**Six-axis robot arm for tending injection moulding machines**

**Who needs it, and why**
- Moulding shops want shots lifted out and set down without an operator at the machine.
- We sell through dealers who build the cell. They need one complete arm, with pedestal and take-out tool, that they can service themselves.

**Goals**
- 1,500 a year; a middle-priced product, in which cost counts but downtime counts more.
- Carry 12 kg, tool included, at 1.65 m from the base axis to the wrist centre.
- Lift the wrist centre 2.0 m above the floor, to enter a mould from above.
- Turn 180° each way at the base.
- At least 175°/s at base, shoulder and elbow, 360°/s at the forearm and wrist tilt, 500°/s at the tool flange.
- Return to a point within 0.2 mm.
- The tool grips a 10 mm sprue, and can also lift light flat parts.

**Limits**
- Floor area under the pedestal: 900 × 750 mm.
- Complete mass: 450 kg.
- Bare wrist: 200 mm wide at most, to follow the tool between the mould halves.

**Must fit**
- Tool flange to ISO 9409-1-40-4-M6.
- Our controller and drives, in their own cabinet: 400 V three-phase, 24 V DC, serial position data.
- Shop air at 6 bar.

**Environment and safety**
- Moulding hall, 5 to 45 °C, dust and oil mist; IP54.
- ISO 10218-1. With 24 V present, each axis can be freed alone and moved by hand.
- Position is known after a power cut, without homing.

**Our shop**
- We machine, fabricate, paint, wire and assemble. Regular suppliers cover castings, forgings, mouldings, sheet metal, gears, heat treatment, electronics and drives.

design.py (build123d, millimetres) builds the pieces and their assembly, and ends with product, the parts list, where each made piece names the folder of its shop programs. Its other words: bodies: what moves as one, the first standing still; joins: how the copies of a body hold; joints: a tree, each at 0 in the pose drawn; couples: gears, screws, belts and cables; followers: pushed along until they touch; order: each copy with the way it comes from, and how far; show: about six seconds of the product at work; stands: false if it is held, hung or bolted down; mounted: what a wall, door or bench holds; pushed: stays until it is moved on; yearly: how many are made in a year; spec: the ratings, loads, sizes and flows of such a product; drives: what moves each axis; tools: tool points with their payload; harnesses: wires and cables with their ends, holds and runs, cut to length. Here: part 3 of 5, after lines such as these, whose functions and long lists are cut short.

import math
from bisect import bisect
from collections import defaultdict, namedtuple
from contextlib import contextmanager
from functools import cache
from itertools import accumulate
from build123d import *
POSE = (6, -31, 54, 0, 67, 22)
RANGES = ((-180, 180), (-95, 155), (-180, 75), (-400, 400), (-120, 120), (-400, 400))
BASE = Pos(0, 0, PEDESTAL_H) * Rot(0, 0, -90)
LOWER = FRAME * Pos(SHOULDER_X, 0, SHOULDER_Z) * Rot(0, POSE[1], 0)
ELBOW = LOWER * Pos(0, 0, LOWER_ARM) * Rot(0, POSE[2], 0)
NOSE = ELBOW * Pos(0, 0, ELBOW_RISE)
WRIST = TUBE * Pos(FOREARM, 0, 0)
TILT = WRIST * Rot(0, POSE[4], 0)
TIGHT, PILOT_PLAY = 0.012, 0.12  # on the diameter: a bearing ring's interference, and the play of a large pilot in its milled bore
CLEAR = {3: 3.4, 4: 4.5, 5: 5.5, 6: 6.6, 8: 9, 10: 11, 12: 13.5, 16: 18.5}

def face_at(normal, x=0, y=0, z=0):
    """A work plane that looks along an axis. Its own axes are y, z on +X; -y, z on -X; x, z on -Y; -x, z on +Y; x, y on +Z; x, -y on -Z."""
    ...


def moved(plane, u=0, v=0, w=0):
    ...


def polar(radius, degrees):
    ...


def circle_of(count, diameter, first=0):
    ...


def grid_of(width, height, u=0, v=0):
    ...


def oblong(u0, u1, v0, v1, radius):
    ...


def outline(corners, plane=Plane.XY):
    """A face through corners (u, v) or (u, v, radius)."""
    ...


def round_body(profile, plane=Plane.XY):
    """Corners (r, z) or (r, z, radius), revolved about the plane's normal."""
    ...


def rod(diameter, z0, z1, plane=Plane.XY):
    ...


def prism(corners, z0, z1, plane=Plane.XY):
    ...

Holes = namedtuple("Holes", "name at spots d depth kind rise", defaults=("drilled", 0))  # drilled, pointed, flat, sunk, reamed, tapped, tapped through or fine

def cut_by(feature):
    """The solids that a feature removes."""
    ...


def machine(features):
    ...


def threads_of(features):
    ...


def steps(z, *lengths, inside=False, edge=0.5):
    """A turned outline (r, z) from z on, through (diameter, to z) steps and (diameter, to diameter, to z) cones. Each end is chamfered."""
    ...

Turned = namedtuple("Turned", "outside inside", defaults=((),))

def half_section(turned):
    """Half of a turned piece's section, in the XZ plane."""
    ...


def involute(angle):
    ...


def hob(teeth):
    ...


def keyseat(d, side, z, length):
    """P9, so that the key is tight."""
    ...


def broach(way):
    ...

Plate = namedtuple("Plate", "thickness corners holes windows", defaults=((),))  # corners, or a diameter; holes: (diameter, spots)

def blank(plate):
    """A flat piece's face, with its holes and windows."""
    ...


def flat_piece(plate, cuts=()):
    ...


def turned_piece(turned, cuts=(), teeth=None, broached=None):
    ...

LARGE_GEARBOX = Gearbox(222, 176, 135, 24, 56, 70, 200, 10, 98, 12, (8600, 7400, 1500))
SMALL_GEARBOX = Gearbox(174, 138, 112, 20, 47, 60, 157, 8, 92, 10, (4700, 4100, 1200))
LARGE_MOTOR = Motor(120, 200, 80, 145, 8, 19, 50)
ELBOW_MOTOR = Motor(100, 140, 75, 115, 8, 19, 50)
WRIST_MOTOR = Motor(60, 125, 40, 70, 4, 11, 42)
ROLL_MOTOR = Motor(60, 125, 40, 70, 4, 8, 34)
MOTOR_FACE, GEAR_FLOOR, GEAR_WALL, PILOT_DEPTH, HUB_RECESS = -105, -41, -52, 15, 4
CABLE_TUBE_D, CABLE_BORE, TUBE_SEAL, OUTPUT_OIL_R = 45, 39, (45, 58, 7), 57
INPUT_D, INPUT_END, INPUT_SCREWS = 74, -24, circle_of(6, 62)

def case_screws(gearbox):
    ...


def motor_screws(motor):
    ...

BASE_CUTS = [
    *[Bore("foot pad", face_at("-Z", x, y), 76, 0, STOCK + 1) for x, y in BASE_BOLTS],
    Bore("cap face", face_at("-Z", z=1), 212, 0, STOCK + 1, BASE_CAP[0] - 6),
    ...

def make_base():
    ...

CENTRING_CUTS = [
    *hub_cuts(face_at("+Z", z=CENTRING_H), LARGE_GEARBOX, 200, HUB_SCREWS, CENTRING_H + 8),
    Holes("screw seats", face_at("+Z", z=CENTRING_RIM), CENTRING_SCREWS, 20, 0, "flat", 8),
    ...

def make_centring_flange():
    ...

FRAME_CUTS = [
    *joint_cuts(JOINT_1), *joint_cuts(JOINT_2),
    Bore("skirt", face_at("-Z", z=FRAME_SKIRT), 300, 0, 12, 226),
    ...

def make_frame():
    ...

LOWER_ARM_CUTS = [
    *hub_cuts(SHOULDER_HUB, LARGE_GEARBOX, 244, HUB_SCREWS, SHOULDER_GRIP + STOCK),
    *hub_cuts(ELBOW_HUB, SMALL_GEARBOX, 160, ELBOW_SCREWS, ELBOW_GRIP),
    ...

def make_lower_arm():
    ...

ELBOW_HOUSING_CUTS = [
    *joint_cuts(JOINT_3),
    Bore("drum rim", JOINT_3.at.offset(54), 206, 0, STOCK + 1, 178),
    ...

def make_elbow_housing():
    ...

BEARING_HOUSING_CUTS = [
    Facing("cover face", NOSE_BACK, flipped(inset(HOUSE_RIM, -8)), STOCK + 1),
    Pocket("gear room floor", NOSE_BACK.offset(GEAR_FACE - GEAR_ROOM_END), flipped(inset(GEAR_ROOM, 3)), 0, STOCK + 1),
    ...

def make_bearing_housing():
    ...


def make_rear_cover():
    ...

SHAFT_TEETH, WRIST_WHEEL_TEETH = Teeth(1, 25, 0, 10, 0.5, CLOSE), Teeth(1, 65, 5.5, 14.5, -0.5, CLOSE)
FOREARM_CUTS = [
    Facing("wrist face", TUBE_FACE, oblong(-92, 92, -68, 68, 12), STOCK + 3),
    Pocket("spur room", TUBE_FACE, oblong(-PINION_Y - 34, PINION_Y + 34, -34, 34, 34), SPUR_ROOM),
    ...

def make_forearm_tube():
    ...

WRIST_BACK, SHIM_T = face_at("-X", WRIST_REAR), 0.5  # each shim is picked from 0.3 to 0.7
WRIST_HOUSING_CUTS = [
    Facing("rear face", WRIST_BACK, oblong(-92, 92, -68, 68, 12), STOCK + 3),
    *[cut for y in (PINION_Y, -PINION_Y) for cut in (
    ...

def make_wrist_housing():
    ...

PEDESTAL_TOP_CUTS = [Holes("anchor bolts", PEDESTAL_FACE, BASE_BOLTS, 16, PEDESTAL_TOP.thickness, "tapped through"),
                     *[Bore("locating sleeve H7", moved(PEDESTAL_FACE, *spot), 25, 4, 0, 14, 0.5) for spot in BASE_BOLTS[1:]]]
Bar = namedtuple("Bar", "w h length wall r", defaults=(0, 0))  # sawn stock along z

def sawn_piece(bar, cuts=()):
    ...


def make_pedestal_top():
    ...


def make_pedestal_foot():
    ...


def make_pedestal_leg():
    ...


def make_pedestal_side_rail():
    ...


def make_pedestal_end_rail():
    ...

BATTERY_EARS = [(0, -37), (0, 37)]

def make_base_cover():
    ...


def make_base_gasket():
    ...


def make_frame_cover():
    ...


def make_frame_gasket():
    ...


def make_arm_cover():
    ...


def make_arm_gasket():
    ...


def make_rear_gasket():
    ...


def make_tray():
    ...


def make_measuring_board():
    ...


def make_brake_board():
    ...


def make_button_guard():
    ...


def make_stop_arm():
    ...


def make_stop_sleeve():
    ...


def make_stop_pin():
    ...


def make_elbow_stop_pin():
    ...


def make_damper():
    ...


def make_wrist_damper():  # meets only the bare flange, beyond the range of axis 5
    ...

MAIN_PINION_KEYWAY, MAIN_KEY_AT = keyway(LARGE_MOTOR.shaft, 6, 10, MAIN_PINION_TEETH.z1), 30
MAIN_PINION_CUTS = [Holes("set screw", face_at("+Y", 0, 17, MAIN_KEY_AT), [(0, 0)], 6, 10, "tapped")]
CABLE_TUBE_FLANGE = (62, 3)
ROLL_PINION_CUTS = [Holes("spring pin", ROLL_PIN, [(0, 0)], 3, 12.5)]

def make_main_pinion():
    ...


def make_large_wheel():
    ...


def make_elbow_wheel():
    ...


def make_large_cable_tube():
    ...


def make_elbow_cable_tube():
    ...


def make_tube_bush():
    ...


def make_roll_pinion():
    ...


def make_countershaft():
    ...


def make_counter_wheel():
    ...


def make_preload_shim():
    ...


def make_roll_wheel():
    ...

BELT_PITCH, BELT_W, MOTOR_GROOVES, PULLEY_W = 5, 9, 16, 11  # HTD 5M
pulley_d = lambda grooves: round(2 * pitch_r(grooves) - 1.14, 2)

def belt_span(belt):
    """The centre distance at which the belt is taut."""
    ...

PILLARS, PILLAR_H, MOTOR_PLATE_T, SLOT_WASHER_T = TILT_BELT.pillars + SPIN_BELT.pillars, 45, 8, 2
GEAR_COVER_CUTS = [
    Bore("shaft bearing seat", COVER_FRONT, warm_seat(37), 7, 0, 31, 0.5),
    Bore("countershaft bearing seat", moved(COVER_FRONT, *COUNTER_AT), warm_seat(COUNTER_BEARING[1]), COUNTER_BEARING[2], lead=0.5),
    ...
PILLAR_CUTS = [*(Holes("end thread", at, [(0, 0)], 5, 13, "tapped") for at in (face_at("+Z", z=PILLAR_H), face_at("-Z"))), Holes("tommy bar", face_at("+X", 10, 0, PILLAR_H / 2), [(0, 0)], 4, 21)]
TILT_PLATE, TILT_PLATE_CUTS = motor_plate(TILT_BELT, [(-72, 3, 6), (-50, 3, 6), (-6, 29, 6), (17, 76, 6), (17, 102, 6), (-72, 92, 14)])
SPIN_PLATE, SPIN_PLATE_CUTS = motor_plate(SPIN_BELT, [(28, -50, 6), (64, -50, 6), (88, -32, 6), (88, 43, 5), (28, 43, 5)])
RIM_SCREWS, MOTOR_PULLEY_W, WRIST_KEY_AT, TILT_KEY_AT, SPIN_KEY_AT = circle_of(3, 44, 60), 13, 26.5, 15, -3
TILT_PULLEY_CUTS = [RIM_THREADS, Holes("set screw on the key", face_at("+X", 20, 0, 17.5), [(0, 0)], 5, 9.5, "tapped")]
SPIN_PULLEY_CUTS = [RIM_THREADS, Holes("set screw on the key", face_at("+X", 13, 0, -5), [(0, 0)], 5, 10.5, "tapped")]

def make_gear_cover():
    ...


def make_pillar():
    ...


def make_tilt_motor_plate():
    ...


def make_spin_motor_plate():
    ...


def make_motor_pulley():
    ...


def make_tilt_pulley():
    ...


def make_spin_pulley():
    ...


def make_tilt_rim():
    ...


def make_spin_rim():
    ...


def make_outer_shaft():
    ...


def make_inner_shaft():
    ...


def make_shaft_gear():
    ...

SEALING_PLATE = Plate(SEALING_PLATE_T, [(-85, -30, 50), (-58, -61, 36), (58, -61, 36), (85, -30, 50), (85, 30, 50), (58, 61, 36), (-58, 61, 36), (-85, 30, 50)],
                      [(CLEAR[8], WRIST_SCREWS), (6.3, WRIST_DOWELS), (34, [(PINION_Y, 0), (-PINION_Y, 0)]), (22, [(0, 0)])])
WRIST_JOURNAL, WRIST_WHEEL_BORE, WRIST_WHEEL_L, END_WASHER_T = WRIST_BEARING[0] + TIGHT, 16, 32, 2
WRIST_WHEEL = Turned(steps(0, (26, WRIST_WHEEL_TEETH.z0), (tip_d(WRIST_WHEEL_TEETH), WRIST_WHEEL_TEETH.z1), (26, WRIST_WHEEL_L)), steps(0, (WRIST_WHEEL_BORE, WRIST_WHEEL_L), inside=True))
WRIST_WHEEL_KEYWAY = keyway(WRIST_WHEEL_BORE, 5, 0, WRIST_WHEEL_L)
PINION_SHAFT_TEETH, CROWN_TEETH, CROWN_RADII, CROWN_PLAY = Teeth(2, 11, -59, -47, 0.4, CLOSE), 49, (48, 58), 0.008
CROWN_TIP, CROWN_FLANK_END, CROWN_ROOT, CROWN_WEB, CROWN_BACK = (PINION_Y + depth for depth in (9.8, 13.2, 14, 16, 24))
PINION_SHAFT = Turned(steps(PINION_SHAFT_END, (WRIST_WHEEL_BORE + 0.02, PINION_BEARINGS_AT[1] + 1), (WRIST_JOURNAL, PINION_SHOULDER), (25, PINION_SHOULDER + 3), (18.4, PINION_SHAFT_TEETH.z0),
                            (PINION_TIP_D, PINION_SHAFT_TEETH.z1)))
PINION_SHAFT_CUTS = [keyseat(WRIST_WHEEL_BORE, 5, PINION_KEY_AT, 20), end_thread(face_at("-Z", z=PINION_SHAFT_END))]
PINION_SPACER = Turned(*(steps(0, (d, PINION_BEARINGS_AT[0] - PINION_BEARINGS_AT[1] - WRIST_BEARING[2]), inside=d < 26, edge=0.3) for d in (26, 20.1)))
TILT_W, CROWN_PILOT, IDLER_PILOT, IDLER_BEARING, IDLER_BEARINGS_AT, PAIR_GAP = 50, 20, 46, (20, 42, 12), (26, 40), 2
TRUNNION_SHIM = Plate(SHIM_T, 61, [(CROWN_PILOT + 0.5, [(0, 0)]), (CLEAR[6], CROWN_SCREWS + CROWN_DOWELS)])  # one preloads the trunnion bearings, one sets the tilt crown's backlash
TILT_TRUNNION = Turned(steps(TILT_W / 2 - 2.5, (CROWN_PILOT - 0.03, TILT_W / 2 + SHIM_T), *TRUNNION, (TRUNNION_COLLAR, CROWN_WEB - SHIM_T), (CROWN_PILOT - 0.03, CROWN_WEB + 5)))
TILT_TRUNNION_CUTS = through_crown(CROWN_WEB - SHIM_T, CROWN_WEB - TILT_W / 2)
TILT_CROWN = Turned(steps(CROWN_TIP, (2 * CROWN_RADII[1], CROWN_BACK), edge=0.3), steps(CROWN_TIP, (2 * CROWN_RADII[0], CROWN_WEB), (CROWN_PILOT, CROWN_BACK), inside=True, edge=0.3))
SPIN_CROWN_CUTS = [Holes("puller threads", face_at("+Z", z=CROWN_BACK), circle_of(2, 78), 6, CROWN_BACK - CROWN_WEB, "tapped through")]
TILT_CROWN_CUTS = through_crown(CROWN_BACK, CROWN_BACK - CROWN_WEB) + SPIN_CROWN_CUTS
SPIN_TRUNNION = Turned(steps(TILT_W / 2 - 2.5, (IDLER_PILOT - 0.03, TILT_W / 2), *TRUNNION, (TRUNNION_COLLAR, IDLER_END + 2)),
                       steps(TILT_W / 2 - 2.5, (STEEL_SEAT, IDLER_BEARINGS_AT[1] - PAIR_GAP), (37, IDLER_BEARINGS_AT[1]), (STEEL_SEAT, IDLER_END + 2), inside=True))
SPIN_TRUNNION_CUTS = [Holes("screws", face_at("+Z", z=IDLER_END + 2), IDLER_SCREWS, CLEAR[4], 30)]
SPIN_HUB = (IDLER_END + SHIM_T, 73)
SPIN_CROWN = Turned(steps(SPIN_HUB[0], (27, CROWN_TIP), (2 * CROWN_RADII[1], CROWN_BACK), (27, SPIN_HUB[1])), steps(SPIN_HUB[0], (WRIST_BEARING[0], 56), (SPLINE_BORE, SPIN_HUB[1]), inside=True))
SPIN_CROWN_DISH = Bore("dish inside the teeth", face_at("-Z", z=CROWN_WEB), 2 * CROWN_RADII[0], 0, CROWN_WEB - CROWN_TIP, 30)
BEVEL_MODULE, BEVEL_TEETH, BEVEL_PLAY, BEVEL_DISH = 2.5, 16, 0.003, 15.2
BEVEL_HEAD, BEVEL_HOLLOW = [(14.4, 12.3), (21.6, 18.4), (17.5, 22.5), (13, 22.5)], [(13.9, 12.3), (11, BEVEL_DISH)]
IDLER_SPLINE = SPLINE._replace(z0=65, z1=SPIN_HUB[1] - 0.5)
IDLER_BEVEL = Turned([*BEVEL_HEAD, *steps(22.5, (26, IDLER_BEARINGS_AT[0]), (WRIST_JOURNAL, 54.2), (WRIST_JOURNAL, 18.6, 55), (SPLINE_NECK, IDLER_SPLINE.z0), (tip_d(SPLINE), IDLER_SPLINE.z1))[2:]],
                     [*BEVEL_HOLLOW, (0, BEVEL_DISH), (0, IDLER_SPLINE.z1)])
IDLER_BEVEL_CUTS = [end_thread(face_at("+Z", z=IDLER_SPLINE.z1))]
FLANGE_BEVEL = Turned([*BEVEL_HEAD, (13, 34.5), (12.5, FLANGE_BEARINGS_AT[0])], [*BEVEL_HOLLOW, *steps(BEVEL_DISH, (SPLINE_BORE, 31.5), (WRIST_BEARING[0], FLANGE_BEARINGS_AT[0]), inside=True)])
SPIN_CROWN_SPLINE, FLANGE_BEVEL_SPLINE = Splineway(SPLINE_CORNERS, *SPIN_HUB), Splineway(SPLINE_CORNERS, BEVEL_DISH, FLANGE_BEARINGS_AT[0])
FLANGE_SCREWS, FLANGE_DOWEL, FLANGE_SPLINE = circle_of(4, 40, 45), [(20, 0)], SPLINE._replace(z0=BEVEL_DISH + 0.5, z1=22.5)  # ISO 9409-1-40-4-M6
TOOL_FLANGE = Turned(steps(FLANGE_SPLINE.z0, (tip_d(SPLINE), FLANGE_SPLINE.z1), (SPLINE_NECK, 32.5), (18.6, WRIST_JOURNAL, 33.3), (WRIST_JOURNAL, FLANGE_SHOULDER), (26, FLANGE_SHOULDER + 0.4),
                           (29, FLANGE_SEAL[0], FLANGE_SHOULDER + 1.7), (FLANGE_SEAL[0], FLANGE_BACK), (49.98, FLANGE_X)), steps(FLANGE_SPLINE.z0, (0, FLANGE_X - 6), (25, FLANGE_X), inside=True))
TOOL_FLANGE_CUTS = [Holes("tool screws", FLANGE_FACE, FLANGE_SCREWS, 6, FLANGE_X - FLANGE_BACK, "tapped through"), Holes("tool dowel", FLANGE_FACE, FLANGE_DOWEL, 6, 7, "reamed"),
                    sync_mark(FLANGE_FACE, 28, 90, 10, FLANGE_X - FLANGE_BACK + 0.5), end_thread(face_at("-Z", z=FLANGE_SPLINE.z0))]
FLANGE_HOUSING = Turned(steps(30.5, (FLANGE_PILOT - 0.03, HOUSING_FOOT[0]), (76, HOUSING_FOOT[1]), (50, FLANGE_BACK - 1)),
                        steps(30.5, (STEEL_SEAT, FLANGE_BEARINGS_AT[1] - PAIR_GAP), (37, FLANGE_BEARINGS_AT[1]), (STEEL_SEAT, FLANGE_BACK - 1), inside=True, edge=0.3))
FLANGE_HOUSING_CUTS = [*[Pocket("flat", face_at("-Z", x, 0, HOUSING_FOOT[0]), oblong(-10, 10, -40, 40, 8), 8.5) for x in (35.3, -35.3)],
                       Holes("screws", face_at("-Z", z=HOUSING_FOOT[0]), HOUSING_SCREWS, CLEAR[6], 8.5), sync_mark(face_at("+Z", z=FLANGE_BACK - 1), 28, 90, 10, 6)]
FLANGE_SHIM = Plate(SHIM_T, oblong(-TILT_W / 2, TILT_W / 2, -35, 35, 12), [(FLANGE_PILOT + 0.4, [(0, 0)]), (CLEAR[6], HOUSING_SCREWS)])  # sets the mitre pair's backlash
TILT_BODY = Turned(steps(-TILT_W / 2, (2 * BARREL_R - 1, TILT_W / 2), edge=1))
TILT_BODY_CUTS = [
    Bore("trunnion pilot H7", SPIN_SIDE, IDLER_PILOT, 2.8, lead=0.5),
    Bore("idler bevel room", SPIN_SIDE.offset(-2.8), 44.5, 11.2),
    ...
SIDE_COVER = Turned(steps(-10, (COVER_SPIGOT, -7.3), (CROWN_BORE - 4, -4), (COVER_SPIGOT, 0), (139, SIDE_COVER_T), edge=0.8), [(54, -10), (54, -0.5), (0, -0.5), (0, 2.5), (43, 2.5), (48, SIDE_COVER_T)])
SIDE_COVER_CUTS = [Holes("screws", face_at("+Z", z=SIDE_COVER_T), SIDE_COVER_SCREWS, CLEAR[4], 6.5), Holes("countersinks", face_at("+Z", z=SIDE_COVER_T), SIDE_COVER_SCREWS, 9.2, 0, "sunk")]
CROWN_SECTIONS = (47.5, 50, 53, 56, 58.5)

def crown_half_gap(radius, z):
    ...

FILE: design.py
def cut_crown():
    sections = []
    for r in CROWN_SECTIONS:
        a, b, c, d = (Vector(r, side * crown_half_gap(r, z), z) for side, z in ((-1, CROWN_TIP - 0.2), (-1, CROWN_FLANK_END), (1, CROWN_FLANK_END), (1, CROWN_TIP - 0.2)))
        sections.append(Wire([Edge.make_line(a, b), Edge.make_three_point_arc(b, (r, 0, CROWN_ROOT), c), Edge.make_line(c, d), Edge.make_line(d, a)]))
    gap = Solid.make_loft(sections)
    add([Rot(0, 0, 360 * k / CROWN_TEETH) * gap for k in range(CROWN_TEETH)], mode=Mode.SUBTRACT)


def bevel_ray(height):
    """From the cone's apex along the flank of the gap on +x, to z = 1. height: in modules over the pitch cone, on the involute of the back cone."""
    cone, pressure = BEVEL_MODULE * BEVEL_TEETH / math.sqrt(2), math.radians(20)
    base, radius = cone * math.cos(pressure), cone + height * BEVEL_MODULE
    angle = (math.pi * BEVEL_MODULE / 4 + BEVEL_PLAY) / cone - involute(pressure) + involute(math.acos(min(base / radius, 1)))
    rise = radius * math.cos(angle) - cone
    return Vector(cone + rise, math.sqrt(2) * radius * math.sin(angle), cone - rise) / (cone - rise)


BEVEL_ROOT, BEVEL_FLANK = -1.12, ((-0.68, -0.45, -0.1), (-0.1, 0.45, 1.1))


def cut_bevel():
    sections = []
    for z in (BEVEL_HEAD[0][1] - 0.3, BEVEL_HEAD[2][1] - 0.1):
        at = lambda height, side: Vector((ray := bevel_ray(height) * z).X, side * ray.Y, z)
        edges = [Edge.make_line(at(height, -1), at(height, 1)) for height in (BEVEL_ROOT, BEVEL_FLANK[1][2])]
        for side in (-1, 1):
            edges += [Edge.make_line(at(BEVEL_ROOT, side), at(BEVEL_FLANK[0][0], side)), *(Edge.make_three_point_arc(*(at(height, side) for height in arc)) for arc in BEVEL_FLANK)]
        sections.append(Wire.combine(edges)[0])
    gap = Solid.make_loft(sections, ruled=True)
    add([Rot(0, 0, 360 * (k + 0.5) / BEVEL_TEETH) * gap for k in range(BEVEL_TEETH)], mode=Mode.SUBTRACT)


def make_tilt_crown():
    with BuildPart() as piece:
        revolve(half_section(TILT_CROWN), Axis.Z)
        machine(TILT_CROWN_CUTS)
        cut_crown()
    return piece.part


def make_spin_crown():
    with BuildPart() as piece:
        revolve(half_section(SPIN_CROWN), Axis.Z)
        add(cut_by(SPIN_CROWN_DISH)[0] - rod(SPIN_CROWN_DISH.cored, *SPIN_HUB), mode=Mode.SUBTRACT)
        machine(SPIN_CROWN_CUTS)
        broach(SPIN_CROWN_SPLINE)
        cut_crown()
    return piece.part


def make_idler_bevel():
    with BuildPart() as piece:
        revolve(half_section(IDLER_BEVEL), Axis.Z)
        machine(IDLER_BEVEL_CUTS)
        hob(IDLER_SPLINE)
        cut_bevel()
    return piece.part


def make_flange_bevel():
    with BuildPart() as piece:
        revolve(half_section(FLANGE_BEVEL), Axis.Z)
        broach(FLANGE_BEVEL_SPLINE)
        cut_bevel()
    return piece.part


def make_sealing_plate():
    return flat_piece(SEALING_PLATE)


def make_wrist_wheel():
    return turned_piece(WRIST_WHEEL, (), WRIST_WHEEL_TEETH, WRIST_WHEEL_KEYWAY)


def make_pinion_shaft():
    return turned_piece(PINION_SHAFT, PINION_SHAFT_CUTS, PINION_SHAFT_TEETH)


def make_pinion_spacer():
    return turned_piece(PINION_SPACER)


def make_tilt_trunnion():
    return turned_piece(TILT_TRUNNION, TILT_TRUNNION_CUTS)


def make_spin_trunnion():
    return turned_piece(SPIN_TRUNNION, SPIN_TRUNNION_CUTS)


def make_trunnion_shim():
    return flat_piece(TRUNNION_SHIM)


def make_flange_housing():
    return turned_piece(FLANGE_HOUSING, FLANGE_HOUSING_CUTS)


def make_flange_shim():
    return flat_piece(FLANGE_SHIM)


def make_tool_flange():
    return turned_piece(TOOL_FLANGE, TOOL_FLANGE_CUTS, FLANGE_SPLINE)


def make_tilt_body():
    return turned_piece(TILT_BODY, TILT_BODY_CUTS)


def make_side_cover():
    return turned_piece(SIDE_COVER, SIDE_COVER_CUTS)


# ---------------------------------------------------------------- take-out tool: z up from the flange's face, y along the beam
NECK_H, BEAM_Z, BEAM_FROM = 16, -101, -535
BEAM = Bar(40, 40, 747, 3, 4)
NECK_SCREWS, BEAM_SCREWS = circle_of(4, 92, 45), grid_of(18, 63)
TOOL_NECK = Turned([(26.5, -NECK_H - 3), (26.98, -NECK_H - 2.5), (26.98, -NECK_H), (54, -NECK_H), (54, -11.5), (53, -10.5), (34, -10.5), (25, -3), (25, 0), (12.48, 0), (12.48, 3.5), (12, 4)])
TOOL_NECK_CUTS = [Holes("adapter screws", face_at("+Z", z=-10.5), NECK_SCREWS, CLEAR[6], 6), Holes("dowel", face_at("+Z"), FLANGE_DOWEL, 6.05, 7, "reamed"),
                  Holes("screw seats", face_at("-Z", z=-NECK_H - 3), FLANGE_SCREWS, 11, 7, "flat"), Holes("flange screws", face_at("-Z", z=-NECK_H - 3), FLANGE_SCREWS, CLEAR[6], 20)]
ADAPTER_FOOT = BEAM_Z + BEAM.h / 2
ADAPTER = Turned(steps(ADAPTER_FOOT, (78, -NECK_H - 13), (108, -NECK_H), edge=1), steps(ADAPTER_FOOT, (54, -NECK_H), inside=True))
ADAPTER_CUTS = [Holes("neck screws", face_at("+Z", z=-NECK_H), NECK_SCREWS, 6, 13, "tapped through"), Holes("beam screws", face_at("-Z", z=ADAPTER_FOOT), BEAM_SCREWS, 6, 17, "tapped")]
TOOL_RAIL, TOOL_UPRIGHT, RAIL_FROM = Bar(30, 30, 604, 3, 3), Bar(30, 22, 122), -850
UPRIGHTS, UPRIGHT_HOLES, RAIL_V = (-258, -474, -516, -610, -735, -835), (-43, -11, 11, 43), 76
VALVE_SCREWS, BOX_PLATE_SCREWS, GRIPPER_SCREWS = (-548, -580), (-306, -440), (172, 198)
CORNER_PLATE_SCREWS = [(UPRIGHTS[0], v) for v in (*UPRIGHT_HOLES, RAIL_V, -RAIL_V)] + [(UPRIGHTS[0] - 20, v) for v in (RAIL_V, -RAIL_V)]
MIDDLE_PLATE_SCREWS = [(y, v) for y in UPRIGHTS[1:3] for v in (RAIL_V, 11, -11, -RAIL_V)]
BOX_AT, BOX_SIZE, TERMINAL_AT = (-382, -22), (108, 150, 56), (-400, 72)
BOX_SCREWS, TERMINAL_SCREWS = grid_of(80, 70, BOX_AT[0], 0), [(TERMINAL_AT[0] + u, RAIL_V) for u in (-24, 24)]
CORNER_PLATE = Plate(3, [(-290, -91, 2), (-246, -91, 2), (-246, 91, 2), (-290, 91, 2), (-290, 62, 2), (-269, 58, 3), (-269, -58, 3), (-290, -62, 2)], [(CLEAR[5], CORNER_PLATE_SCREWS)])
MIDDLE_PLATE = Plate(3, oblong(-528, -462, -91, 91, 2), [(CLEAR[5], MIDDLE_PLATE_SCREWS)])
BOX_PLATE = Plate(3, oblong(-456, -294, -91, 91, 2), [(CLEAR[5], [(BOX_PLATE_SCREWS[0], RAIL_V), (BOX_PLATE_SCREWS[0], -RAIL_V), *TERMINAL_SCREWS, *BOX_SCREWS])], [oblong(-330, -299, -56, 28, 3)])


def through_one_wall(name, outer, bar, spots, d):
    """Screws that clamp only a tube's far wall; head and key pass the near one, whose holes stay open and are deburred."""
    way = {5: 9.5, 6: 11}[d]
    return [Holes("way for the heads", outer, spots, way, bar.wall + 1), Holes("edge break", outer, spots, way + 0.8, 0, "sunk"), Holes(name, outer, spots, CLEAR[d], bar.w + 0.5)]


def rail_cuts(outer, screws, nuts):
    front, spots = face_at("+X", TOOL_RAIL.w / 2), [(0, y - RAIL_FROM) for y in nuts]
    return [*through_one_wall("upright screws", outer, TOOL_RAIL, [(0, y - RAIL_FROM) for y in screws], 5), Holes("rivet nuts", front, spots, 7, TOOL_RAIL.wall + 1), Holes("countersinks", front, spots, 8.2, 0, "sunk")]


# Beam and rails are drawn with z along their length, x to the front and y down.
BEAM_CUTS = [*through_one_wall("adapter screws", face_at("+Y", y=20), BEAM, [(x, y - BEAM_FROM) for x, y in BEAM_SCREWS], 6),
             *through_one_wall("frame screws", face_at("-X", -20), BEAM, [(v, y - BEAM_FROM) for y in UPRIGHTS[:3] for v in UPRIGHT_HOLES[1:3]], 5),
             Holes("gripper screws", face_at("+Y", y=20), [(0, y - BEAM_FROM) for y in GRIPPER_SCREWS], CLEAR[5], 4)]
LOWER_RAIL_NUTS = (*UPRIGHTS[:3], UPRIGHTS[0] - 20, BOX_PLATE_SCREWS[0])
UPPER_RAIL_NUTS = (*LOWER_RAIL_NUTS, *(y for y, _ in TERMINAL_SCREWS))
LOWER_RAIL_CUTS = rail_cuts(face_at("+Y", y=15), UPRIGHTS, LOWER_RAIL_NUTS)
UPPER_RAIL_CUTS = rail_cuts(face_at("-Y", y=-15), UPRIGHTS + VALVE_SCREWS, UPPER_RAIL_NUTS)
TOOL_UPRIGHT_CUTS = [Holes("cross threads", face_at("+X", 15, 0, TOOL_UPRIGHT.length / 2), [(0, v) for v in UPRIGHT_HOLES], 5, TOOL_UPRIGHT.w, "tapped through"),
                     *[Holes("end thread", at, [(0, 0)], 5, 11.5, "tapped") for at in (face_at("+Z", z=TOOL_UPRIGHT.length), face_at("-Z"))]]


def make_tool_neck():
    return turned_piece(TOOL_NECK, TOOL_NECK_CUTS)


def make_adapter():
    return turned_piece(ADAPTER, ADAPTER_CUTS)


def make_beam():
    return sawn_piece(BEAM, BEAM_CUTS)


def make_lower_rail():
    return sawn_piece(TOOL_RAIL, LOWER_RAIL_CUTS)


def make_upper_rail():
    return sawn_piece(TOOL_RAIL, UPPER_RAIL_CUTS)


def make_tool_upright():
    return sawn_piece(TOOL_UPRIGHT, TOOL_UPRIGHT_CUTS)


def make_corner_plate():
    return flat_piece(CORNER_PLATE)


def make_middle_plate():
    return flat_piece(MIDDLE_PLATE)


def make_box_plate():
    return flat_piece(BOX_PLATE)


# ---------------------------------------------------------------- bought parts
CAP_HEAD = {3: (5.5, 2.5), 4: (7, 3), 5: (8.5, 4), 6: (10, 5), 8: (13, 6), 10: (16, 8), 12: (18, 10), 16: (24, 14)}
hexagon = lambda flats: circle_of(6, flats / math.cos(math.radians(30)))


def screw_of(head, d, length, socket):
    """head: its outline from the shank to the rim of its top."""
    top, tip = head[-1][1], min(0.12 * d, 0.6)
    with BuildPart() as piece:
        revolve(outline([(0, -length), (d / 2 - tip, -length), (d / 2, tip - length), *head, (0, top)], Plane.XZ), Axis.Z)
        extrude(outline(hexagon(socket), face_at("+Z", z=top)), 0.6 * socket, dir=(0, 0, -1), mode=Mode.SUBTRACT)
    return piece.part


def cap_screw(d, length):
    return screw_of([(d / 2, 0), (CAP_HEAD[d][0] / 2, 0), (CAP_HEAD[d][0] / 2, 0.9 * d), (CAP_HEAD[d][0] / 2 - 0.09 * d, d)], d, length, CAP_HEAD[d][1])


def button_screw(d, length):
    return screw_of([(d / 2, 0), (0.95 * d, 0), (0.95 * d, 0.15 * d), (0.42 * d, 0.55 * d)], d, length, 0.6 * d)


def pan_screw(d, length):
    return screw_of([(d / 2, 0), (d, 0), (d, 0.35 * d), (0.6 * d, 0.77 * d)], d, length, 0.7 * d)


def sunk_screw(d, length):
    return screw_of([(d / 2, -0.62 * d), (1.12 * d, 0)], d, length, 0.62 * d)


def set_screw(d, length):
    return screw_of([(d / 2, 0)], d, length, d / 2)


def oil_plug():
    return screw_of([(5, 0), (8, 0), (8, 3.5), (7.5, 4)], 10, 8, 5)


def ring(bore, outside, height):
    return flat_piece(Plate(height, outside, [(bore, [(0, 0)])]))


def nut(d, flats, height):
    return flat_piece(Plate(height, hexagon(flats), [(d, [(0, 0)])]))


def rivet_nut():
    """M5, as set in a 3 mm wall whose face is z = 0."""
    return turned_piece(Turned([(3.48, -10), (3.48, -4.2), (4.5, -4.2), (4.5, -3), (3.48, -3), (3.48, -0.62), (4.05, -0.05)], [(2.5, -10), (2.5, -3.5), (2.8, -3.5), (2.8, -0.05)]))


def dowel(d, length):
    return turned_piece(Turned(steps(0, (d, length), edge=d / 10)))


def key(side, length):
    """Its seat is at z = 0, its length along y."""
    return flat_piece(Plate(side, oblong(-side / 2, side / 2, -length / 2, length / 2, side / 2), []))


def hexagon_spacer(d, flats, height, stud):
    with BuildPart() as piece:
        extrude(outline(hexagon(flats)), height, dir=(0, 0, 1))
        add(rod(d, -stud, 0))
        add(rod(d, height - 12, height), mode=Mode.SUBTRACT)
    return piece.part


def wave_washer(bore, outside, thickness, height):
    """Three waves, as pressed to that height."""
    wave = lambda d, z: Wire([Edge.make_spline([(*polar(d / 2, a), z + (height - thickness) * (1 + math.cos(math.radians(3 * a))) / 2) for a in range(0, 360, 15)], periodic=True)])
    rims = [wave(bore, 0), wave(outside, 0), wave(outside, thickness), wave(bore, thickness)]
    return Solid(Shell([Face.make_surface_from_curves(a, b) for a, b in zip(rims, rims[1:] + rims[:1])]))


def inner_ring(bore, outside, width):
    return ring(bore, round(bore + 0.32 * (outside - bore), 1), width)


def outer_ring(bore, outside, width):
    return ring(round(bore + 0.32 * (outside - bore), 1) + 0.2, outside, width)


def o_ring(bore, cord):
    with BuildPart() as piece:
        Torus((bore + cord) / 2, cord / 2)
    return piece.part


def lip_seal(bore, outside, width):
    a, b = bore / 2, outside / 2 + 0.15
    return turned_piece(Turned([(b, 0), (b, width)], [(a + 0.5, 0), (a, width - 1), (a + 0.9, width - 1), (a + 1.3, 1.5), (b - 1, 1.5), (b - 1, width)]))


def v_ring(gearbox):
    """Stretched 2% over the hub; its lip, at z = 0, rubs on the gearbox's case."""
    r, h = gearbox.hub / 2, gearbox.length - HUB_RECESS - gearbox.case_h
    return turned_piece(Turned([(r + 7, 0), (r + 7.5, 1), (r + 2.5, 4), (r + 7, 4.5), (r + 6, h)], [(0.98 * r, 3.5), (0.98 * r, h)]))


def sealing_cap(d, height):
    return turned_piece(Turned(steps(-height, (d + 0.4, 0)), steps(-height, (d - 5, -2), (0, 0), inside=True)))


def gearbox_case(g):
    shape = Turned(steps(-PILOT_DEPTH, (g.pilot - 0.04, -9), (g.pilot - 3.9, -5.7), (g.pilot - 0.04, 0), (g.flange, g.flange_h), (g.pilot, g.case_h)), steps(-PILOT_DEPTH, (g.hub + 0.1, 8), (g.hub - 11.9, 28), (g.hub + 0.1, g.case_h), edge=0))
    return turned_piece(shape, [Holes("screws", face_at("-Z"), case_screws(g), CLEAR[g.case_screw], g.flange_h, "flat")])


hub_threads = lambda g: [Holes("hub screws", face_at("+Z", z=g.length), circle_of(8, g.hub_circle, 22.5 * (g == LARGE_GEARBOX)), g.hub_screw, 22, "tapped")]
INPUT_THREADS = [Holes("wheel screws", face_at("-Z", z=INPUT_END), INPUT_SCREWS, 5, 10, "tapped")]


def gearbox_output(g):
    return turned_piece(Turned(steps(-12, (g.hub, 7.95), (g.hub - 12, 28.05), (g.hub, g.length)),
                               steps(-12, (INPUT_D + 0.1, 0), (INPUT_D + 4.1, 20), (INPUT_D + 0.1, g.length - 15), (CABLE_TUBE_D + 1, g.length - CABLE_TUBE_FLANGE[1]), (CABLE_TUBE_FLANGE[0] + 0.4, g.length), edge=0)),
                        hub_threads(g) + [Holes("oil port", face_at("+Z", z=g.length), [(0, -OUTPUT_OIL_R)], 6, g.length + 12, "flat")] * (g == LARGE_GEARBOX))


def gearbox_input(g):
    return turned_piece(Turned(steps(INPUT_END, (INPUT_D - 0.02, 0.05), (INPUT_D + 4, 19.95), (INPUT_D, g.length - 16)), steps(INPUT_END, (50, g.length - 16), edge=0)), INPUT_THREADS)


motor_flange = lambda m: 12 if m.side > 60 else 6


def motor_sockets(m):
    """The mouths of the socket for power and brake, and of the resolver's: beside the large motors, on the back of the small ones."""
    if m.side <= 60:
        return [face_at("-Z", x, 18, -m.length) for x in (-10, 10)]
    power = face_at("+Z", m.side / 2 + 17, 0, 42 - m.length) if m == LARGE_MOTOR else Plane((m.side / 2 + 17, 18, 48 - m.length), (1, 0, 0), (0, 1, 0))
    return power, moved(power, 0, 26)


def motor_stator(m):
    half, flange, cap = m.side / 2, motor_flange(m), 0.11 * m.length
    notch = m.circle / 2 / math.sqrt(2) - m.screw - 1
    with BuildPart() as piece:
        extrude(outline(oblong(-half, half, -half, half, m.side / 12)), m.length, dir=(0, 0, -1))
        fillet(piece.edges().group_by(Axis.Z)[0], m.side / 24)
        add([prism(oblong(notch, m.side, notch, m.side, m.screw), -m.length, -flange).rotate(Axis.Z, 90 * k) for k in range(4)], mode=Mode.SUBTRACT)
        add(prism(oblong(-m.side, m.side, -m.side, m.side, 0), cap - m.length, cap - m.length + 1) - prism(oblong(1 - half, half - 1, 1 - half, half - 1, 0), -m.length, 0), mode=Mode.SUBTRACT)
        add(rod(m.spigot - 0.03, 0, 6))
        if m.side > 60:
            add(prism(oblong(-20, 15, -15, 37, 4), -36, 0, motor_sockets(m)[0]))
        add(round_body([(0, 6), (m.shaft / 2 + 0.05, 6), (m.shaft / 2 + 0.05, -14.95), (m.side / 4 + 0.5, -14.95), (m.side / 4 + 0.5, -0.7 * m.length - 0.05), (0, -0.7 * m.length - 0.05)]), mode=Mode.SUBTRACT)
        machine([Holes("screws", face_at("+Z"), motor_screws(m), m.screw + 1.2, flange, "flat")])
    return piece.part


def motor_rotor(m):
    end, fit = {19: (keyseat(19, 6, MAIN_KEY_AT, 32), -0.02), 11: (keyseat(11, 4, WRIST_KEY_AT, 28), TIGHT), 8: (ROLL_PINION_CUTS[0], -0.02)}[m.shaft]
    return turned_piece(Turned(steps(-0.7 * m.length, (m.side / 2, -15), (m.shaft + fit, m.shaft_l))), [end])


def timing_belt(belt):
    """The large pulley at the origin, the motor's on +x. The teeth that lie in the grooves are left off."""
    span, big, small = belt_span(belt), pulley_d(belt.grooves) / 2, pulley_d(MOTOR_GROOVES) / 2
    angle = math.degrees(math.acos((big - small) / span))

    def loop(extra):
        a, b = Vector(polar(big + extra, angle)), Vector(polar(small + extra, angle)) + (span, 0)
        c, d = Vector(b.X, -b.Y), Vector(a.X, -a.Y)
        return Wire([Edge.make_line(a, b), Edge.make_three_point_arc(b, (span + small + extra, 0), c), Edge.make_line(c, d), Edge.make_three_point_arc(d, (-big - extra, 0), a)])

    with BuildPart() as piece:
        extrude(Face(loop(1.7), [loop(0)]), BELT_W, dir=(0, 0, 1))
        teeth = [Vector(polar(big - 0.2, side * angle)) + polar(s, side * (angle - 90)) for side in (1, -1) for s in range(16, round(span) - 15, BELT_PITCH)]
        add([rod(3, 0, BELT_W, face_at("+Z", p.X, p.Y)) for p in teeth])
    return piece.part


def panel_part(head_d, head_h, behind, bore=0):
    """A gland, socket or button with an M16 x 1.5 neck; the panel's face is z = 0."""
    with BuildPart() as piece:
        extrude(outline(hexagon(19)), 3.5, dir=(0, 0, 1))
        add([rod(16, -behind, 0), round_body([(0, 3.5), (head_d / 2, 3.5), (head_d / 2, head_h, 2), (0, head_h)])])
        if bore:
            add(rod(bore, -behind, head_h), mode=Mode.SUBTRACT)
    return piece.part


def power_socket():
    with BuildPart() as piece:
        extrude(blank(Plate(4, oblong(-56.5, 56.5, -21.5, 21.5, 4), [(CLEAR[4], grid_of(103, 32))])), 4, dir=(0, 0, 1))
        add([prism(oblong(-46.5, 46.5, -21, 21, 4), 4, 29), prism(oblong(-41, 41, -17, 17, 2), -18, 0)])
        add(prism(oblong(-43, 43, -17.5, 17.5, 2), 14, 29), mode=Mode.SUBTRACT)
    return piece.part


def battery():
    with BuildPart() as piece:
        extrude(blank(Plate(2, oblong(-8, 8, -42, 42, 3), [(CLEAR[3], BATTERY_EARS)])), 1.6, dir=(0, 0, 1))
        add(prism(oblong(-30, 30, -7, 23, 12), -28, 28, face_at("+X")))
    return piece.part


BOX_THREADS = [Holes("inserts", face_at("-Z"), [(y - BOX_AT[0], BOX_AT[1] - v) for y, v in BOX_SCREWS], 5, 9, "tapped")]
BOX_GLANDS = [face_at("-X", -BOX_SIZE[0] / 2 - 62, 38, 24), face_at("+X", BOX_SIZE[0] / 2 + 12, 42, 24)]


def junction_box():
    w, h, deep = BOX_SIZE
    with BuildPart() as piece:
        extrude(outline(oblong(-w / 2, w / 2, -h / 2, h / 2, 8)), deep, dir=(0, 0, 1))
        fillet(piece.edges().group_by(Axis.Z)[-1], 4)
        add(prism(oblong(-w, w, -h, h, 0), deep - 15, deep - 14) - prism(oblong(1 - w / 2, w / 2 - 1, 1 - h / 2, h / 2 - 1, 7), 0, deep), mode=Mode.SUBTRACT)
        add([prism(hexagon(26), -63, -42, BOX_GLANDS[0]), rod(22, -42, 0, BOX_GLANDS[0]), prism(hexagon(17), -13, 0, BOX_GLANDS[1])])
        machine(BOX_THREADS)
    return piece.part


def terminal_block():
    spots = [(y - TERMINAL_AT[0], v - TERMINAL_AT[1]) for y, v in TERMINAL_SCREWS]
    return flat_piece(Plate(20, oblong(-44, 44, -13, 13, 2), [(CLEAR[5], spots)]), [Holes("seats", face_at("+Z", z=20), spots, 10, 17, "flat")])


VALVE_THREADS = [Holes("screws", face_at("+Z"), [(0, -16), (0, 16)], 5, 15, "tapped")]


def vacuum_ejector():
    with BuildPart() as piece:
        extrude(outline(oblong(-14, 14, -28, 28, 3)), 26, dir=(0, 0, -1))
        add([rod(11, -22, 22, face_at("+X", 0, y, -19)) for y in (-20, -7, 7, 20)])
        machine(VALVE_THREADS)
    return piece.part


FITTING_PORT = face_at("+Y", 0, 22, 14)


def elbow_fitting():
    with BuildPart() as piece:
        extrude(outline(hexagon(12)), 6, dir=(0, 0, 1))
        add([rod(6, -6, 0), rod(11, 6, 14), rod(15, -30, 0, FITTING_PORT)])
        add([rod(3, -6, 14), rod(5, -24, 0, FITTING_PORT)], mode=Mode.SUBTRACT)
    return piece.part


CUP_PORT = face_at("+X", 12, 0, 14)


def suction_cup():
    with BuildPart() as piece:
        revolve(outline([(0, -8), (2.5, -8), (2.5, 0), (7, 0), (7, 30), (12, 34), (7, 38), (15, 46), (13.5, 46), (0, 39)], Plane.XZ), Axis.Z)
        add(rod(9, -8, 0, CUP_PORT))
    return piece.part


GRIPPER_Y, JAW_PIVOT, SPRUE_AT, SPRUE_D = BEAM_FROM + BEAM.length, (78, 12), 172, 10
GRIPPER_THREADS = [Holes("screws", face_at("-Z", z=-17), [(0, GRIPPER_Y - y) for y in GRIPPER_SCREWS], 5, 10, "tapped")]


def gripper_body():
    """Shank, air cylinder and fixed jaw; the beam ends at y = 0."""
    with BuildPart() as piece:
        extrude(outline(oblong(-16, 16, -17, 16, 4), face_at("+Y")), 50, dir=(0, -1, 0))
        add(round_body([(0, 0), (27, 0, 3), (27, 50, 8), (16, 62), (0, 62)], face_at("+Y")))
        add(prism([(56, -16), (185, -12, 2), (185, -SPRUE_D / 2), (90, -SPRUE_D / 2), (90, 22, 6), (56, 22)], -9, 9, face_at("+X")))
        add(prism(oblong(64, 92, 0, 30, 0), -4.1, 4.1, face_at("+X")), mode=Mode.SUBTRACT)
        add(rod(5, -5, 5, face_at("+X", 0, *JAW_PIVOT)))
        machine(GRIPPER_THREADS)
    return piece.part


def gripper_jaw():
    with BuildPart() as piece:
        extrude(face_at("+X") * blank(Plate(8, [(70, SPRUE_D / 2, 6), (185, SPRUE_D / 2), (185, 12, 2), (70, 20, 6)], [(5.1, [JAW_PIVOT])])), 4, both=True)
    return piece.part


def moulded_shot():
    """Four clear lenses on their runner, in the gripper's frame."""
    lenses, fork = [(200, 185), (308, 48), (326, -100), (258, -250)], Vector(0, 232, 0)
    with BuildPart() as piece:
        add([rod(SPRUE_D, SPRUE_AT - 14, fork.Y, face_at("+Y")), Pos(fork) * Solid.make_sphere(8)])
        for y, z in lenses:
            way = Vector(0, y, z) - fork
            add(rod(8, 0, way.length - 52, Plane(fork, z_dir=way)))
            add(round_body([(0, 16), (30, 13), (48, 5), (56, 5), (56, -5), (52, -5), (47, 2), (29, 10), (0, 13)], face_at("+X", 0, y, z)))
    return piece.part


# ---------------------------------------------------------------- list of pieces
PIECES, SHAPES = {}, {}
WHITE, ORANGE, IRON, CAST_ALU, GEAR_STEEL = "#ecebe2 paint", "#e0480f paint", "cast iron", "aluminium A356", "case-hardening steel 16MnCr5"

S235, BAR_ALU, SHEET_ALU, PROFILE_ALU, NBR = "mild steel S235", "aluminium 6061-T6", "aluminium 5052-H32", "aluminium 6063-T6", "rubber NBR"


def made(material, finish, *makers):
    """makers: a piece's function, alone or with its machined features."""
    for maker, cuts in (m if isinstance(m, tuple) else (m, ()) for m in makers):
        folder = maker.__name__.removeprefix("make_")
        name = folder.replace("_", " ").capitalize()
        PIECES[name], SHAPES[name] = {"folder": folder, "material": material, "finish": finish, **({"threads": threads_of(cuts)} if threads_of(cuts) else {})}, (maker,)


def bought(name, sold_as, *shape, **more):
    PIECES[name], SHAPES[name] = {"bought": sold_as, **more}, shape
    return name


made(S235, "#e2e6e2 paint", (make_pedestal_top, PEDESTAL_TOP_CUTS), make_pedestal_foot, make_pedestal_leg, make_pedestal_side_rail, make_pedestal_end_rail)
made(IRON, WHITE, (make_base, BASE_CUTS), (make_centring_flange, CENTRING_CUTS), (make_frame, FRAME_CUTS), (make_lower_arm, LOWER_ARM_CUTS), (make_forearm_tube, FOREARM_CUTS))
made(CAST_ALU, WHITE, (make_elbow_housing, ELBOW_HOUSING_CUTS), (make_bearing_housing, BEARING_HOUSING_CUTS), make_rear_cover, (make_wrist_housing, WRIST_HOUSING_CUTS))
made(SHEET_ALU, WHITE, make_base_cover, make_frame_cover, make_arm_cover, make_box_plate)
made(SHEET_ALU, "aluminium", make_corner_plate, make_middle_plate, make_tilt_rim, make_spin_rim)
made(BAR_ALU, WHITE, (make_gear_cover, GEAR_COVER_CUTS), make_side_cover, (make_tilt_body, TILT_BODY_CUTS), make_tool_neck)
made(BAR_ALU, "aluminium", (make_tilt_motor_plate, TILT_PLATE_CUTS), (make_spin_motor_plate, SPIN_PLATE_CUTS), (make_pillar, PILLAR_CUTS), (make_tilt_pulley, TILT_PULLEY_CUTS),
     (make_spin_pulley, SPIN_PULLEY_CUTS), (make_tool_upright, TOOL_UPRIGHT_CUTS), make_button_guard)
made(BAR_ALU, ORANGE, (make_adapter, ADAPTER_CUTS))
made(PROFILE_ALU, ORANGE, make_beam)
made(PROFILE_ALU, "aluminium", make_lower_rail, make_upper_rail)
made(GEAR_STEEL, "steel", (make_main_pinion, MAIN_PINION_CUTS), make_large_wheel, make_elbow_wheel, make_roll_pinion, make_countershaft, make_counter_wheel, make_roll_wheel, make_outer_shaft,
     make_shaft_gear, make_wrist_wheel, (make_pinion_shaft, PINION_SHAFT_CUTS), (make_tilt_crown, TILT_CROWN_CUTS), (make_spin_crown, SPIN_CROWN_CUTS), (make_idler_bevel, IDLER_BEVEL_CUTS), make_flange_bevel)
made("steel C45", "steel", make_large_cable_tube, make_elbow_cable_tube, make_pinion_spacer, make_motor_pulley)
made("steel C45", WHITE, make_flange_housing)
made("steel C45", "blackened steel", make_stop_pin, make_elbow_stop_pin)
made("structural steel S355", "blackened steel", make_stop_arm)
made("hardened shaft steel", "steel", make_inner_shaft)
made("alloy steel 42CrMo4", "steel", (make_tool_flange, TOOL_FLANGE_CUTS), make_tilt_trunnion, make_spin_trunnion)
made("stainless steel 304", "steel", make_preload_shim, make_trunnion_shim, make_flange_shim)
made("steel DC01", WHITE, make_sealing_plate)
made("galvanised steel DX51D", "zinc steel", make_tray)
made(NBR, "black rubber", make_base_gasket, make_frame_gasket, make_arm_gasket, make_rear_gasket)
made("TPU", "#e6dc8c plastic", make_damper, make_wrist_damper)
made("TPU", "#8c8d88 plastic", make_stop_sleeve)
made("acetal (POM)", "white plastic", make_tube_bush)
made("FR4", "green plastic", make_measuring_board, make_brake_board)

STANDARDS = {cap_screw: ("Cap screw", "ISO4762"), button_screw: ("Button screw", "ISO7380"), pan_screw: ("Pan screw", "ISO7045"), sunk_screw: ("Countersunk screw", "ISO10642"), set_screw: ("Set screw", "ISO4026")}
RUBBER = {"material": NBR, "finish": "black rubber"}
STEEL = {"material": "steel C45", "finish": "steel"}
thread = lambda male, d, pitch, z0, z1: {"male": male, "d": d, "pitch": pitch, "from": [0, 0, z0], "to": [0, 0, z1]}
a_screw = lambda d, length, kind=cap_screw: bought(f"{STANDARDS[kind][0]} M{d}x{length}", f"{STANDARDS[kind][1]} M{d}x{length}", kind, d, length, finish={pan_screw: "zinc steel", sunk_screw: WHITE}.get(kind, "blackened steel"))
a_dowel = lambda d, length: bought(f"Dowel {d}x{length}", f"ISO2338 {d}x{length}", dowel, d, length)
a_spring_pin = lambda d, length: bought(f"Spring pin {d}x{length}", f"spring pin ISO 8752 {d}x{length}", ring, 0.6 * d, d, length, material="spring steel")
a_key = lambda side, length: bought(f"Key {side}x{length}", f"parallel key DIN 6885 A {side}x{side}x{length}", key, side, length, **STEEL)
an_o_ring = lambda bore, cord: bought(f"O ring {bore:.0f}", f"ORING {bore}x{cord}", o_ring, bore, cord, **RUBBER)
a_seal = lambda size: bought("Lip seal {}x{}".format(*size), "radial shaft seal NBR {}x{}x{}".format(*size), lip_seal, *size, **RUBBER)
a_cap = lambda size: bought(f"Sealing cap {size[0]}", "sealing cap VK {}x{}, rubber-coated steel".format(*size), sealing_cap, *size, material=NBR, finish=WHITE, grams=size[0] ** 2 // 140)
a_nut = lambda d: bought(f"Nut M{d}", f"ISO4032 M{d}", nut, d, *{4: (7, 3.2), 5: (8, 4.7), 6: (10, 5.2)}[d])
OIL_PLUG = bought("Oil plug", "screw plug M10 with O-ring", oil_plug, material="steel C45", finish=WHITE, threads=[thread(True, 10, 1.5, 0, -8)])
TIE_POST = bought("Tie post", "hexagon spacer M6x35, male and female", hexagon_spacer, 6, 10, 35, 10, threads=[thread(True, 6, 1, 0, -10)], **STEEL)
END_WASHER = bought("End washer", "hardened washer 6.4x20x2", ring, 6.4, 20, END_WASHER_T, **STEEL)
WASHER_M5 = bought("Washer M5", "ISO7089 M5", ring, 5.3, 10, 1)
SLOT_WASHER = bought("Slot washer", "heavy washer DIN 7349, 5.3x15x2", ring, 5.3, 15, SLOT_WASHER_T, **STEEL)
MESH_SHIM = bought("Mesh shim", "shim ring 20x26x0.5", ring, 20.1, 26, SHIM_T, **STEEL)  # sets the spin crown's backlash
PAIR_SPACER = bought("Pair spacer", "ground shim ring 20x26x2", ring, 20.1, 26, PAIR_GAP, **STEEL)  # picked to preload a pair of bearings, back to back
RIVET_NUT = bought("Rivet nut", "blind rivet nut M5, knurled, small countersunk head", rivet_nut, material="steel DC01", finish="zinc steel", set=True, threads=[thread(False, 5, 0.8, -3.5, -10)])
NECK_16 = [thread(True, 16, 1.5, 0, -9)]
GLAND = bought("Cable gland", "cable gland M16x1.5", panel_part, 19, 22, 9, 9, material="PA6", finish="black plastic", threads=NECK_16)
PANEL_NUT = bought("Panel nut", "lock nut M16x1.5", nut, 16, 19, 3, material="brass C360", threads=[thread(False, 16, 1.5, 0, 3)])

# ---------------------------------------------------------------- building it: each copy's place, body and step
# Every screw but the earth screws goes in with medium thread locker; metal faces and pressed tubes that close an oil chamber get flange sealant.
PLACES, BODIES, JOINS, JOINTS, COUPLES, STEPS = defaultdict(list), defaultdict(list, base=[]), [], [], [], [[]]
UP, DOWN, OVER = (0, 0, 1), (0, 0, -1), Rot(180, 0, 0)
point = lambda frame, *p: (frame * Pos(*p)).position
direction = lambda frame, way=UP: point(frame, *way) - frame.position
spin = lambda degrees: Rot(0, 0, degrees)
lift = lambda z: Pos(0, 0, z)


def new_copy(piece, body, place):
    PLACES[piece].append(place)
    BODIES[body].append(name := f"{piece}-{len(PLACES[piece])}")
    return name


def step(names, frame, way, travel):
    STEPS[-1].append({"put": names, **({"from": direction(frame, way), "travel": travel} if any("put" in s for s in STEPS[-1]) else {})})


def put(piece, body, place, way=UP, travel=120, press=None):
    """One copy, which comes from way in its own frame, and is pressed into or onto another."""
    step([name := new_copy(piece, body, place)], place, way, travel)
    JOINS.extend([[name, press, "press"]] if press else [])
    return name


def put_all(piece, body, frame, spots, way=UP, travel=120, press=None):
    step(names := [new_copy(piece, body, frame * Pos(*spot)) for spot in spots], frame, way, travel)
    JOINS.extend([name, press, "press"] for name in names if press)
    return names


@contextmanager
def aside(name, frame, way=UP, travel=200):
    """What is put inside is built on the bench, and goes in as one."""
    STEPS.append([])
    yield
    group = {"group": name, "steps": STEPS.pop()}
    STEPS[-1].append(group)
    step(["@" + name], frame, way, travel)


def bearing(code, size, place, inner_body, outer_body, way=UP, shaft=None, seat=None, kind=None, travel=120):
    sold_as = f"{kind} {code}, " + "x".join(map(str, size)) if kind else f"BEARING {code}"
    rings = [new_copy(bought(f"Bearing {code} {which}", sold_as, shape, *size, material="bearing steel 100Cr6"), body, place)
             for which, shape, body in (("inner", inner_ring, inner_body), ("outer", outer_ring, outer_body))]
    step(rings, place, way, travel)
    JOINS.extend([own, other, "press"] for own, other in zip(rings, (shaft, seat)) if other)
    return rings


def hinge(name, on, moves, frame, way=UP, **more):
    JOINTS.append({"name": name, "type": "hinge", "on": on, "moves": moves, "at": frame.position, "axis": direction(frame, way), **more})


def geared(body, on, frame, drive, ratio, between, **more):
    hinge(body, on, body, frame)
    COUPLES.append({"follows": body, "drive": drive, **({"ratio": ratio} if ratio else {}), "between": between, **more})


def meshed(turn, teeth, toward, other):
    """The turn of a gear that lies toward that angle from its mate."""
    return toward + 180 + (180 + (toward - turn) * teeth.count) / other.count


LINKS = ["base", "frame", "lower arm", "elbow", "forearm", "tilt", "flange"]
for k, (frame, way) in enumerate([(BASE * lift(170), UP), (LOWER * Pos(0, -40, 0), (0, 1, 0)), (ELBOW * Pos(0, -60, 0), (0, 1, 0)), (NOSE * Pos(200, 0, 0), (1, 0, 0)), (WRIST, (0, 1, 0)), (TILT * Pos(46, 0, 0), (1, 0, 0))]):
    hinge(f"axis {k + 1}", LINKS[k], LINKS[k + 1], frame, way, range=[end - POSE[k] for end in RANGES[k]])

MOTORS = {LARGE_MOTOR: ("Main motor", "2.4 kW 7.6 Nm", 10000), ELBOW_MOTOR: ("Elbow motor", "1.2 kW 3.8 Nm", 5200),
          WRIST_MOTOR: ("Wrist motor", "400 W 1.27 Nm, shaft 11", 1600), ROLL_MOTOR: ("Roll motor", "400 W 1.27 Nm, shaft 8", 1600)}
GEARBOXES = {LARGE_GEARBOX: ("Main gearbox", 1080), SMALL_GEARBOX: ("Elbow gearbox", 540)}
GEARBOX_RATIO, DRIVEN_BY, SOCKETS = 59, {}, {}


def put_motor(axis, motor, body, place, rotor_place):
    name, rating, grams = MOTORS[motor]
    sold_as = f"AC servo motor 400 V {rating} with resolver and 24 V brake"
    stator = new_copy(bought(f"{name} stator", sold_as, motor_stator, motor, grams=0.75 * grams, material=BAR_ALU, finish=WHITE if motor.side > 60 else "black paint"), body, place)
    rotor = new_copy(bought(f"{name} rotor", sold_as, motor_rotor, motor, grams=0.25 * grams, **STEEL), f"rotor {axis}", rotor_place)
    step([stator, rotor], place, DOWN, 100)
    DRIVEN_BY[axis], SOCKETS[axis] = [stator, rotor], [place * socket.location for socket in motor_sockets(motor)]
    return rotor
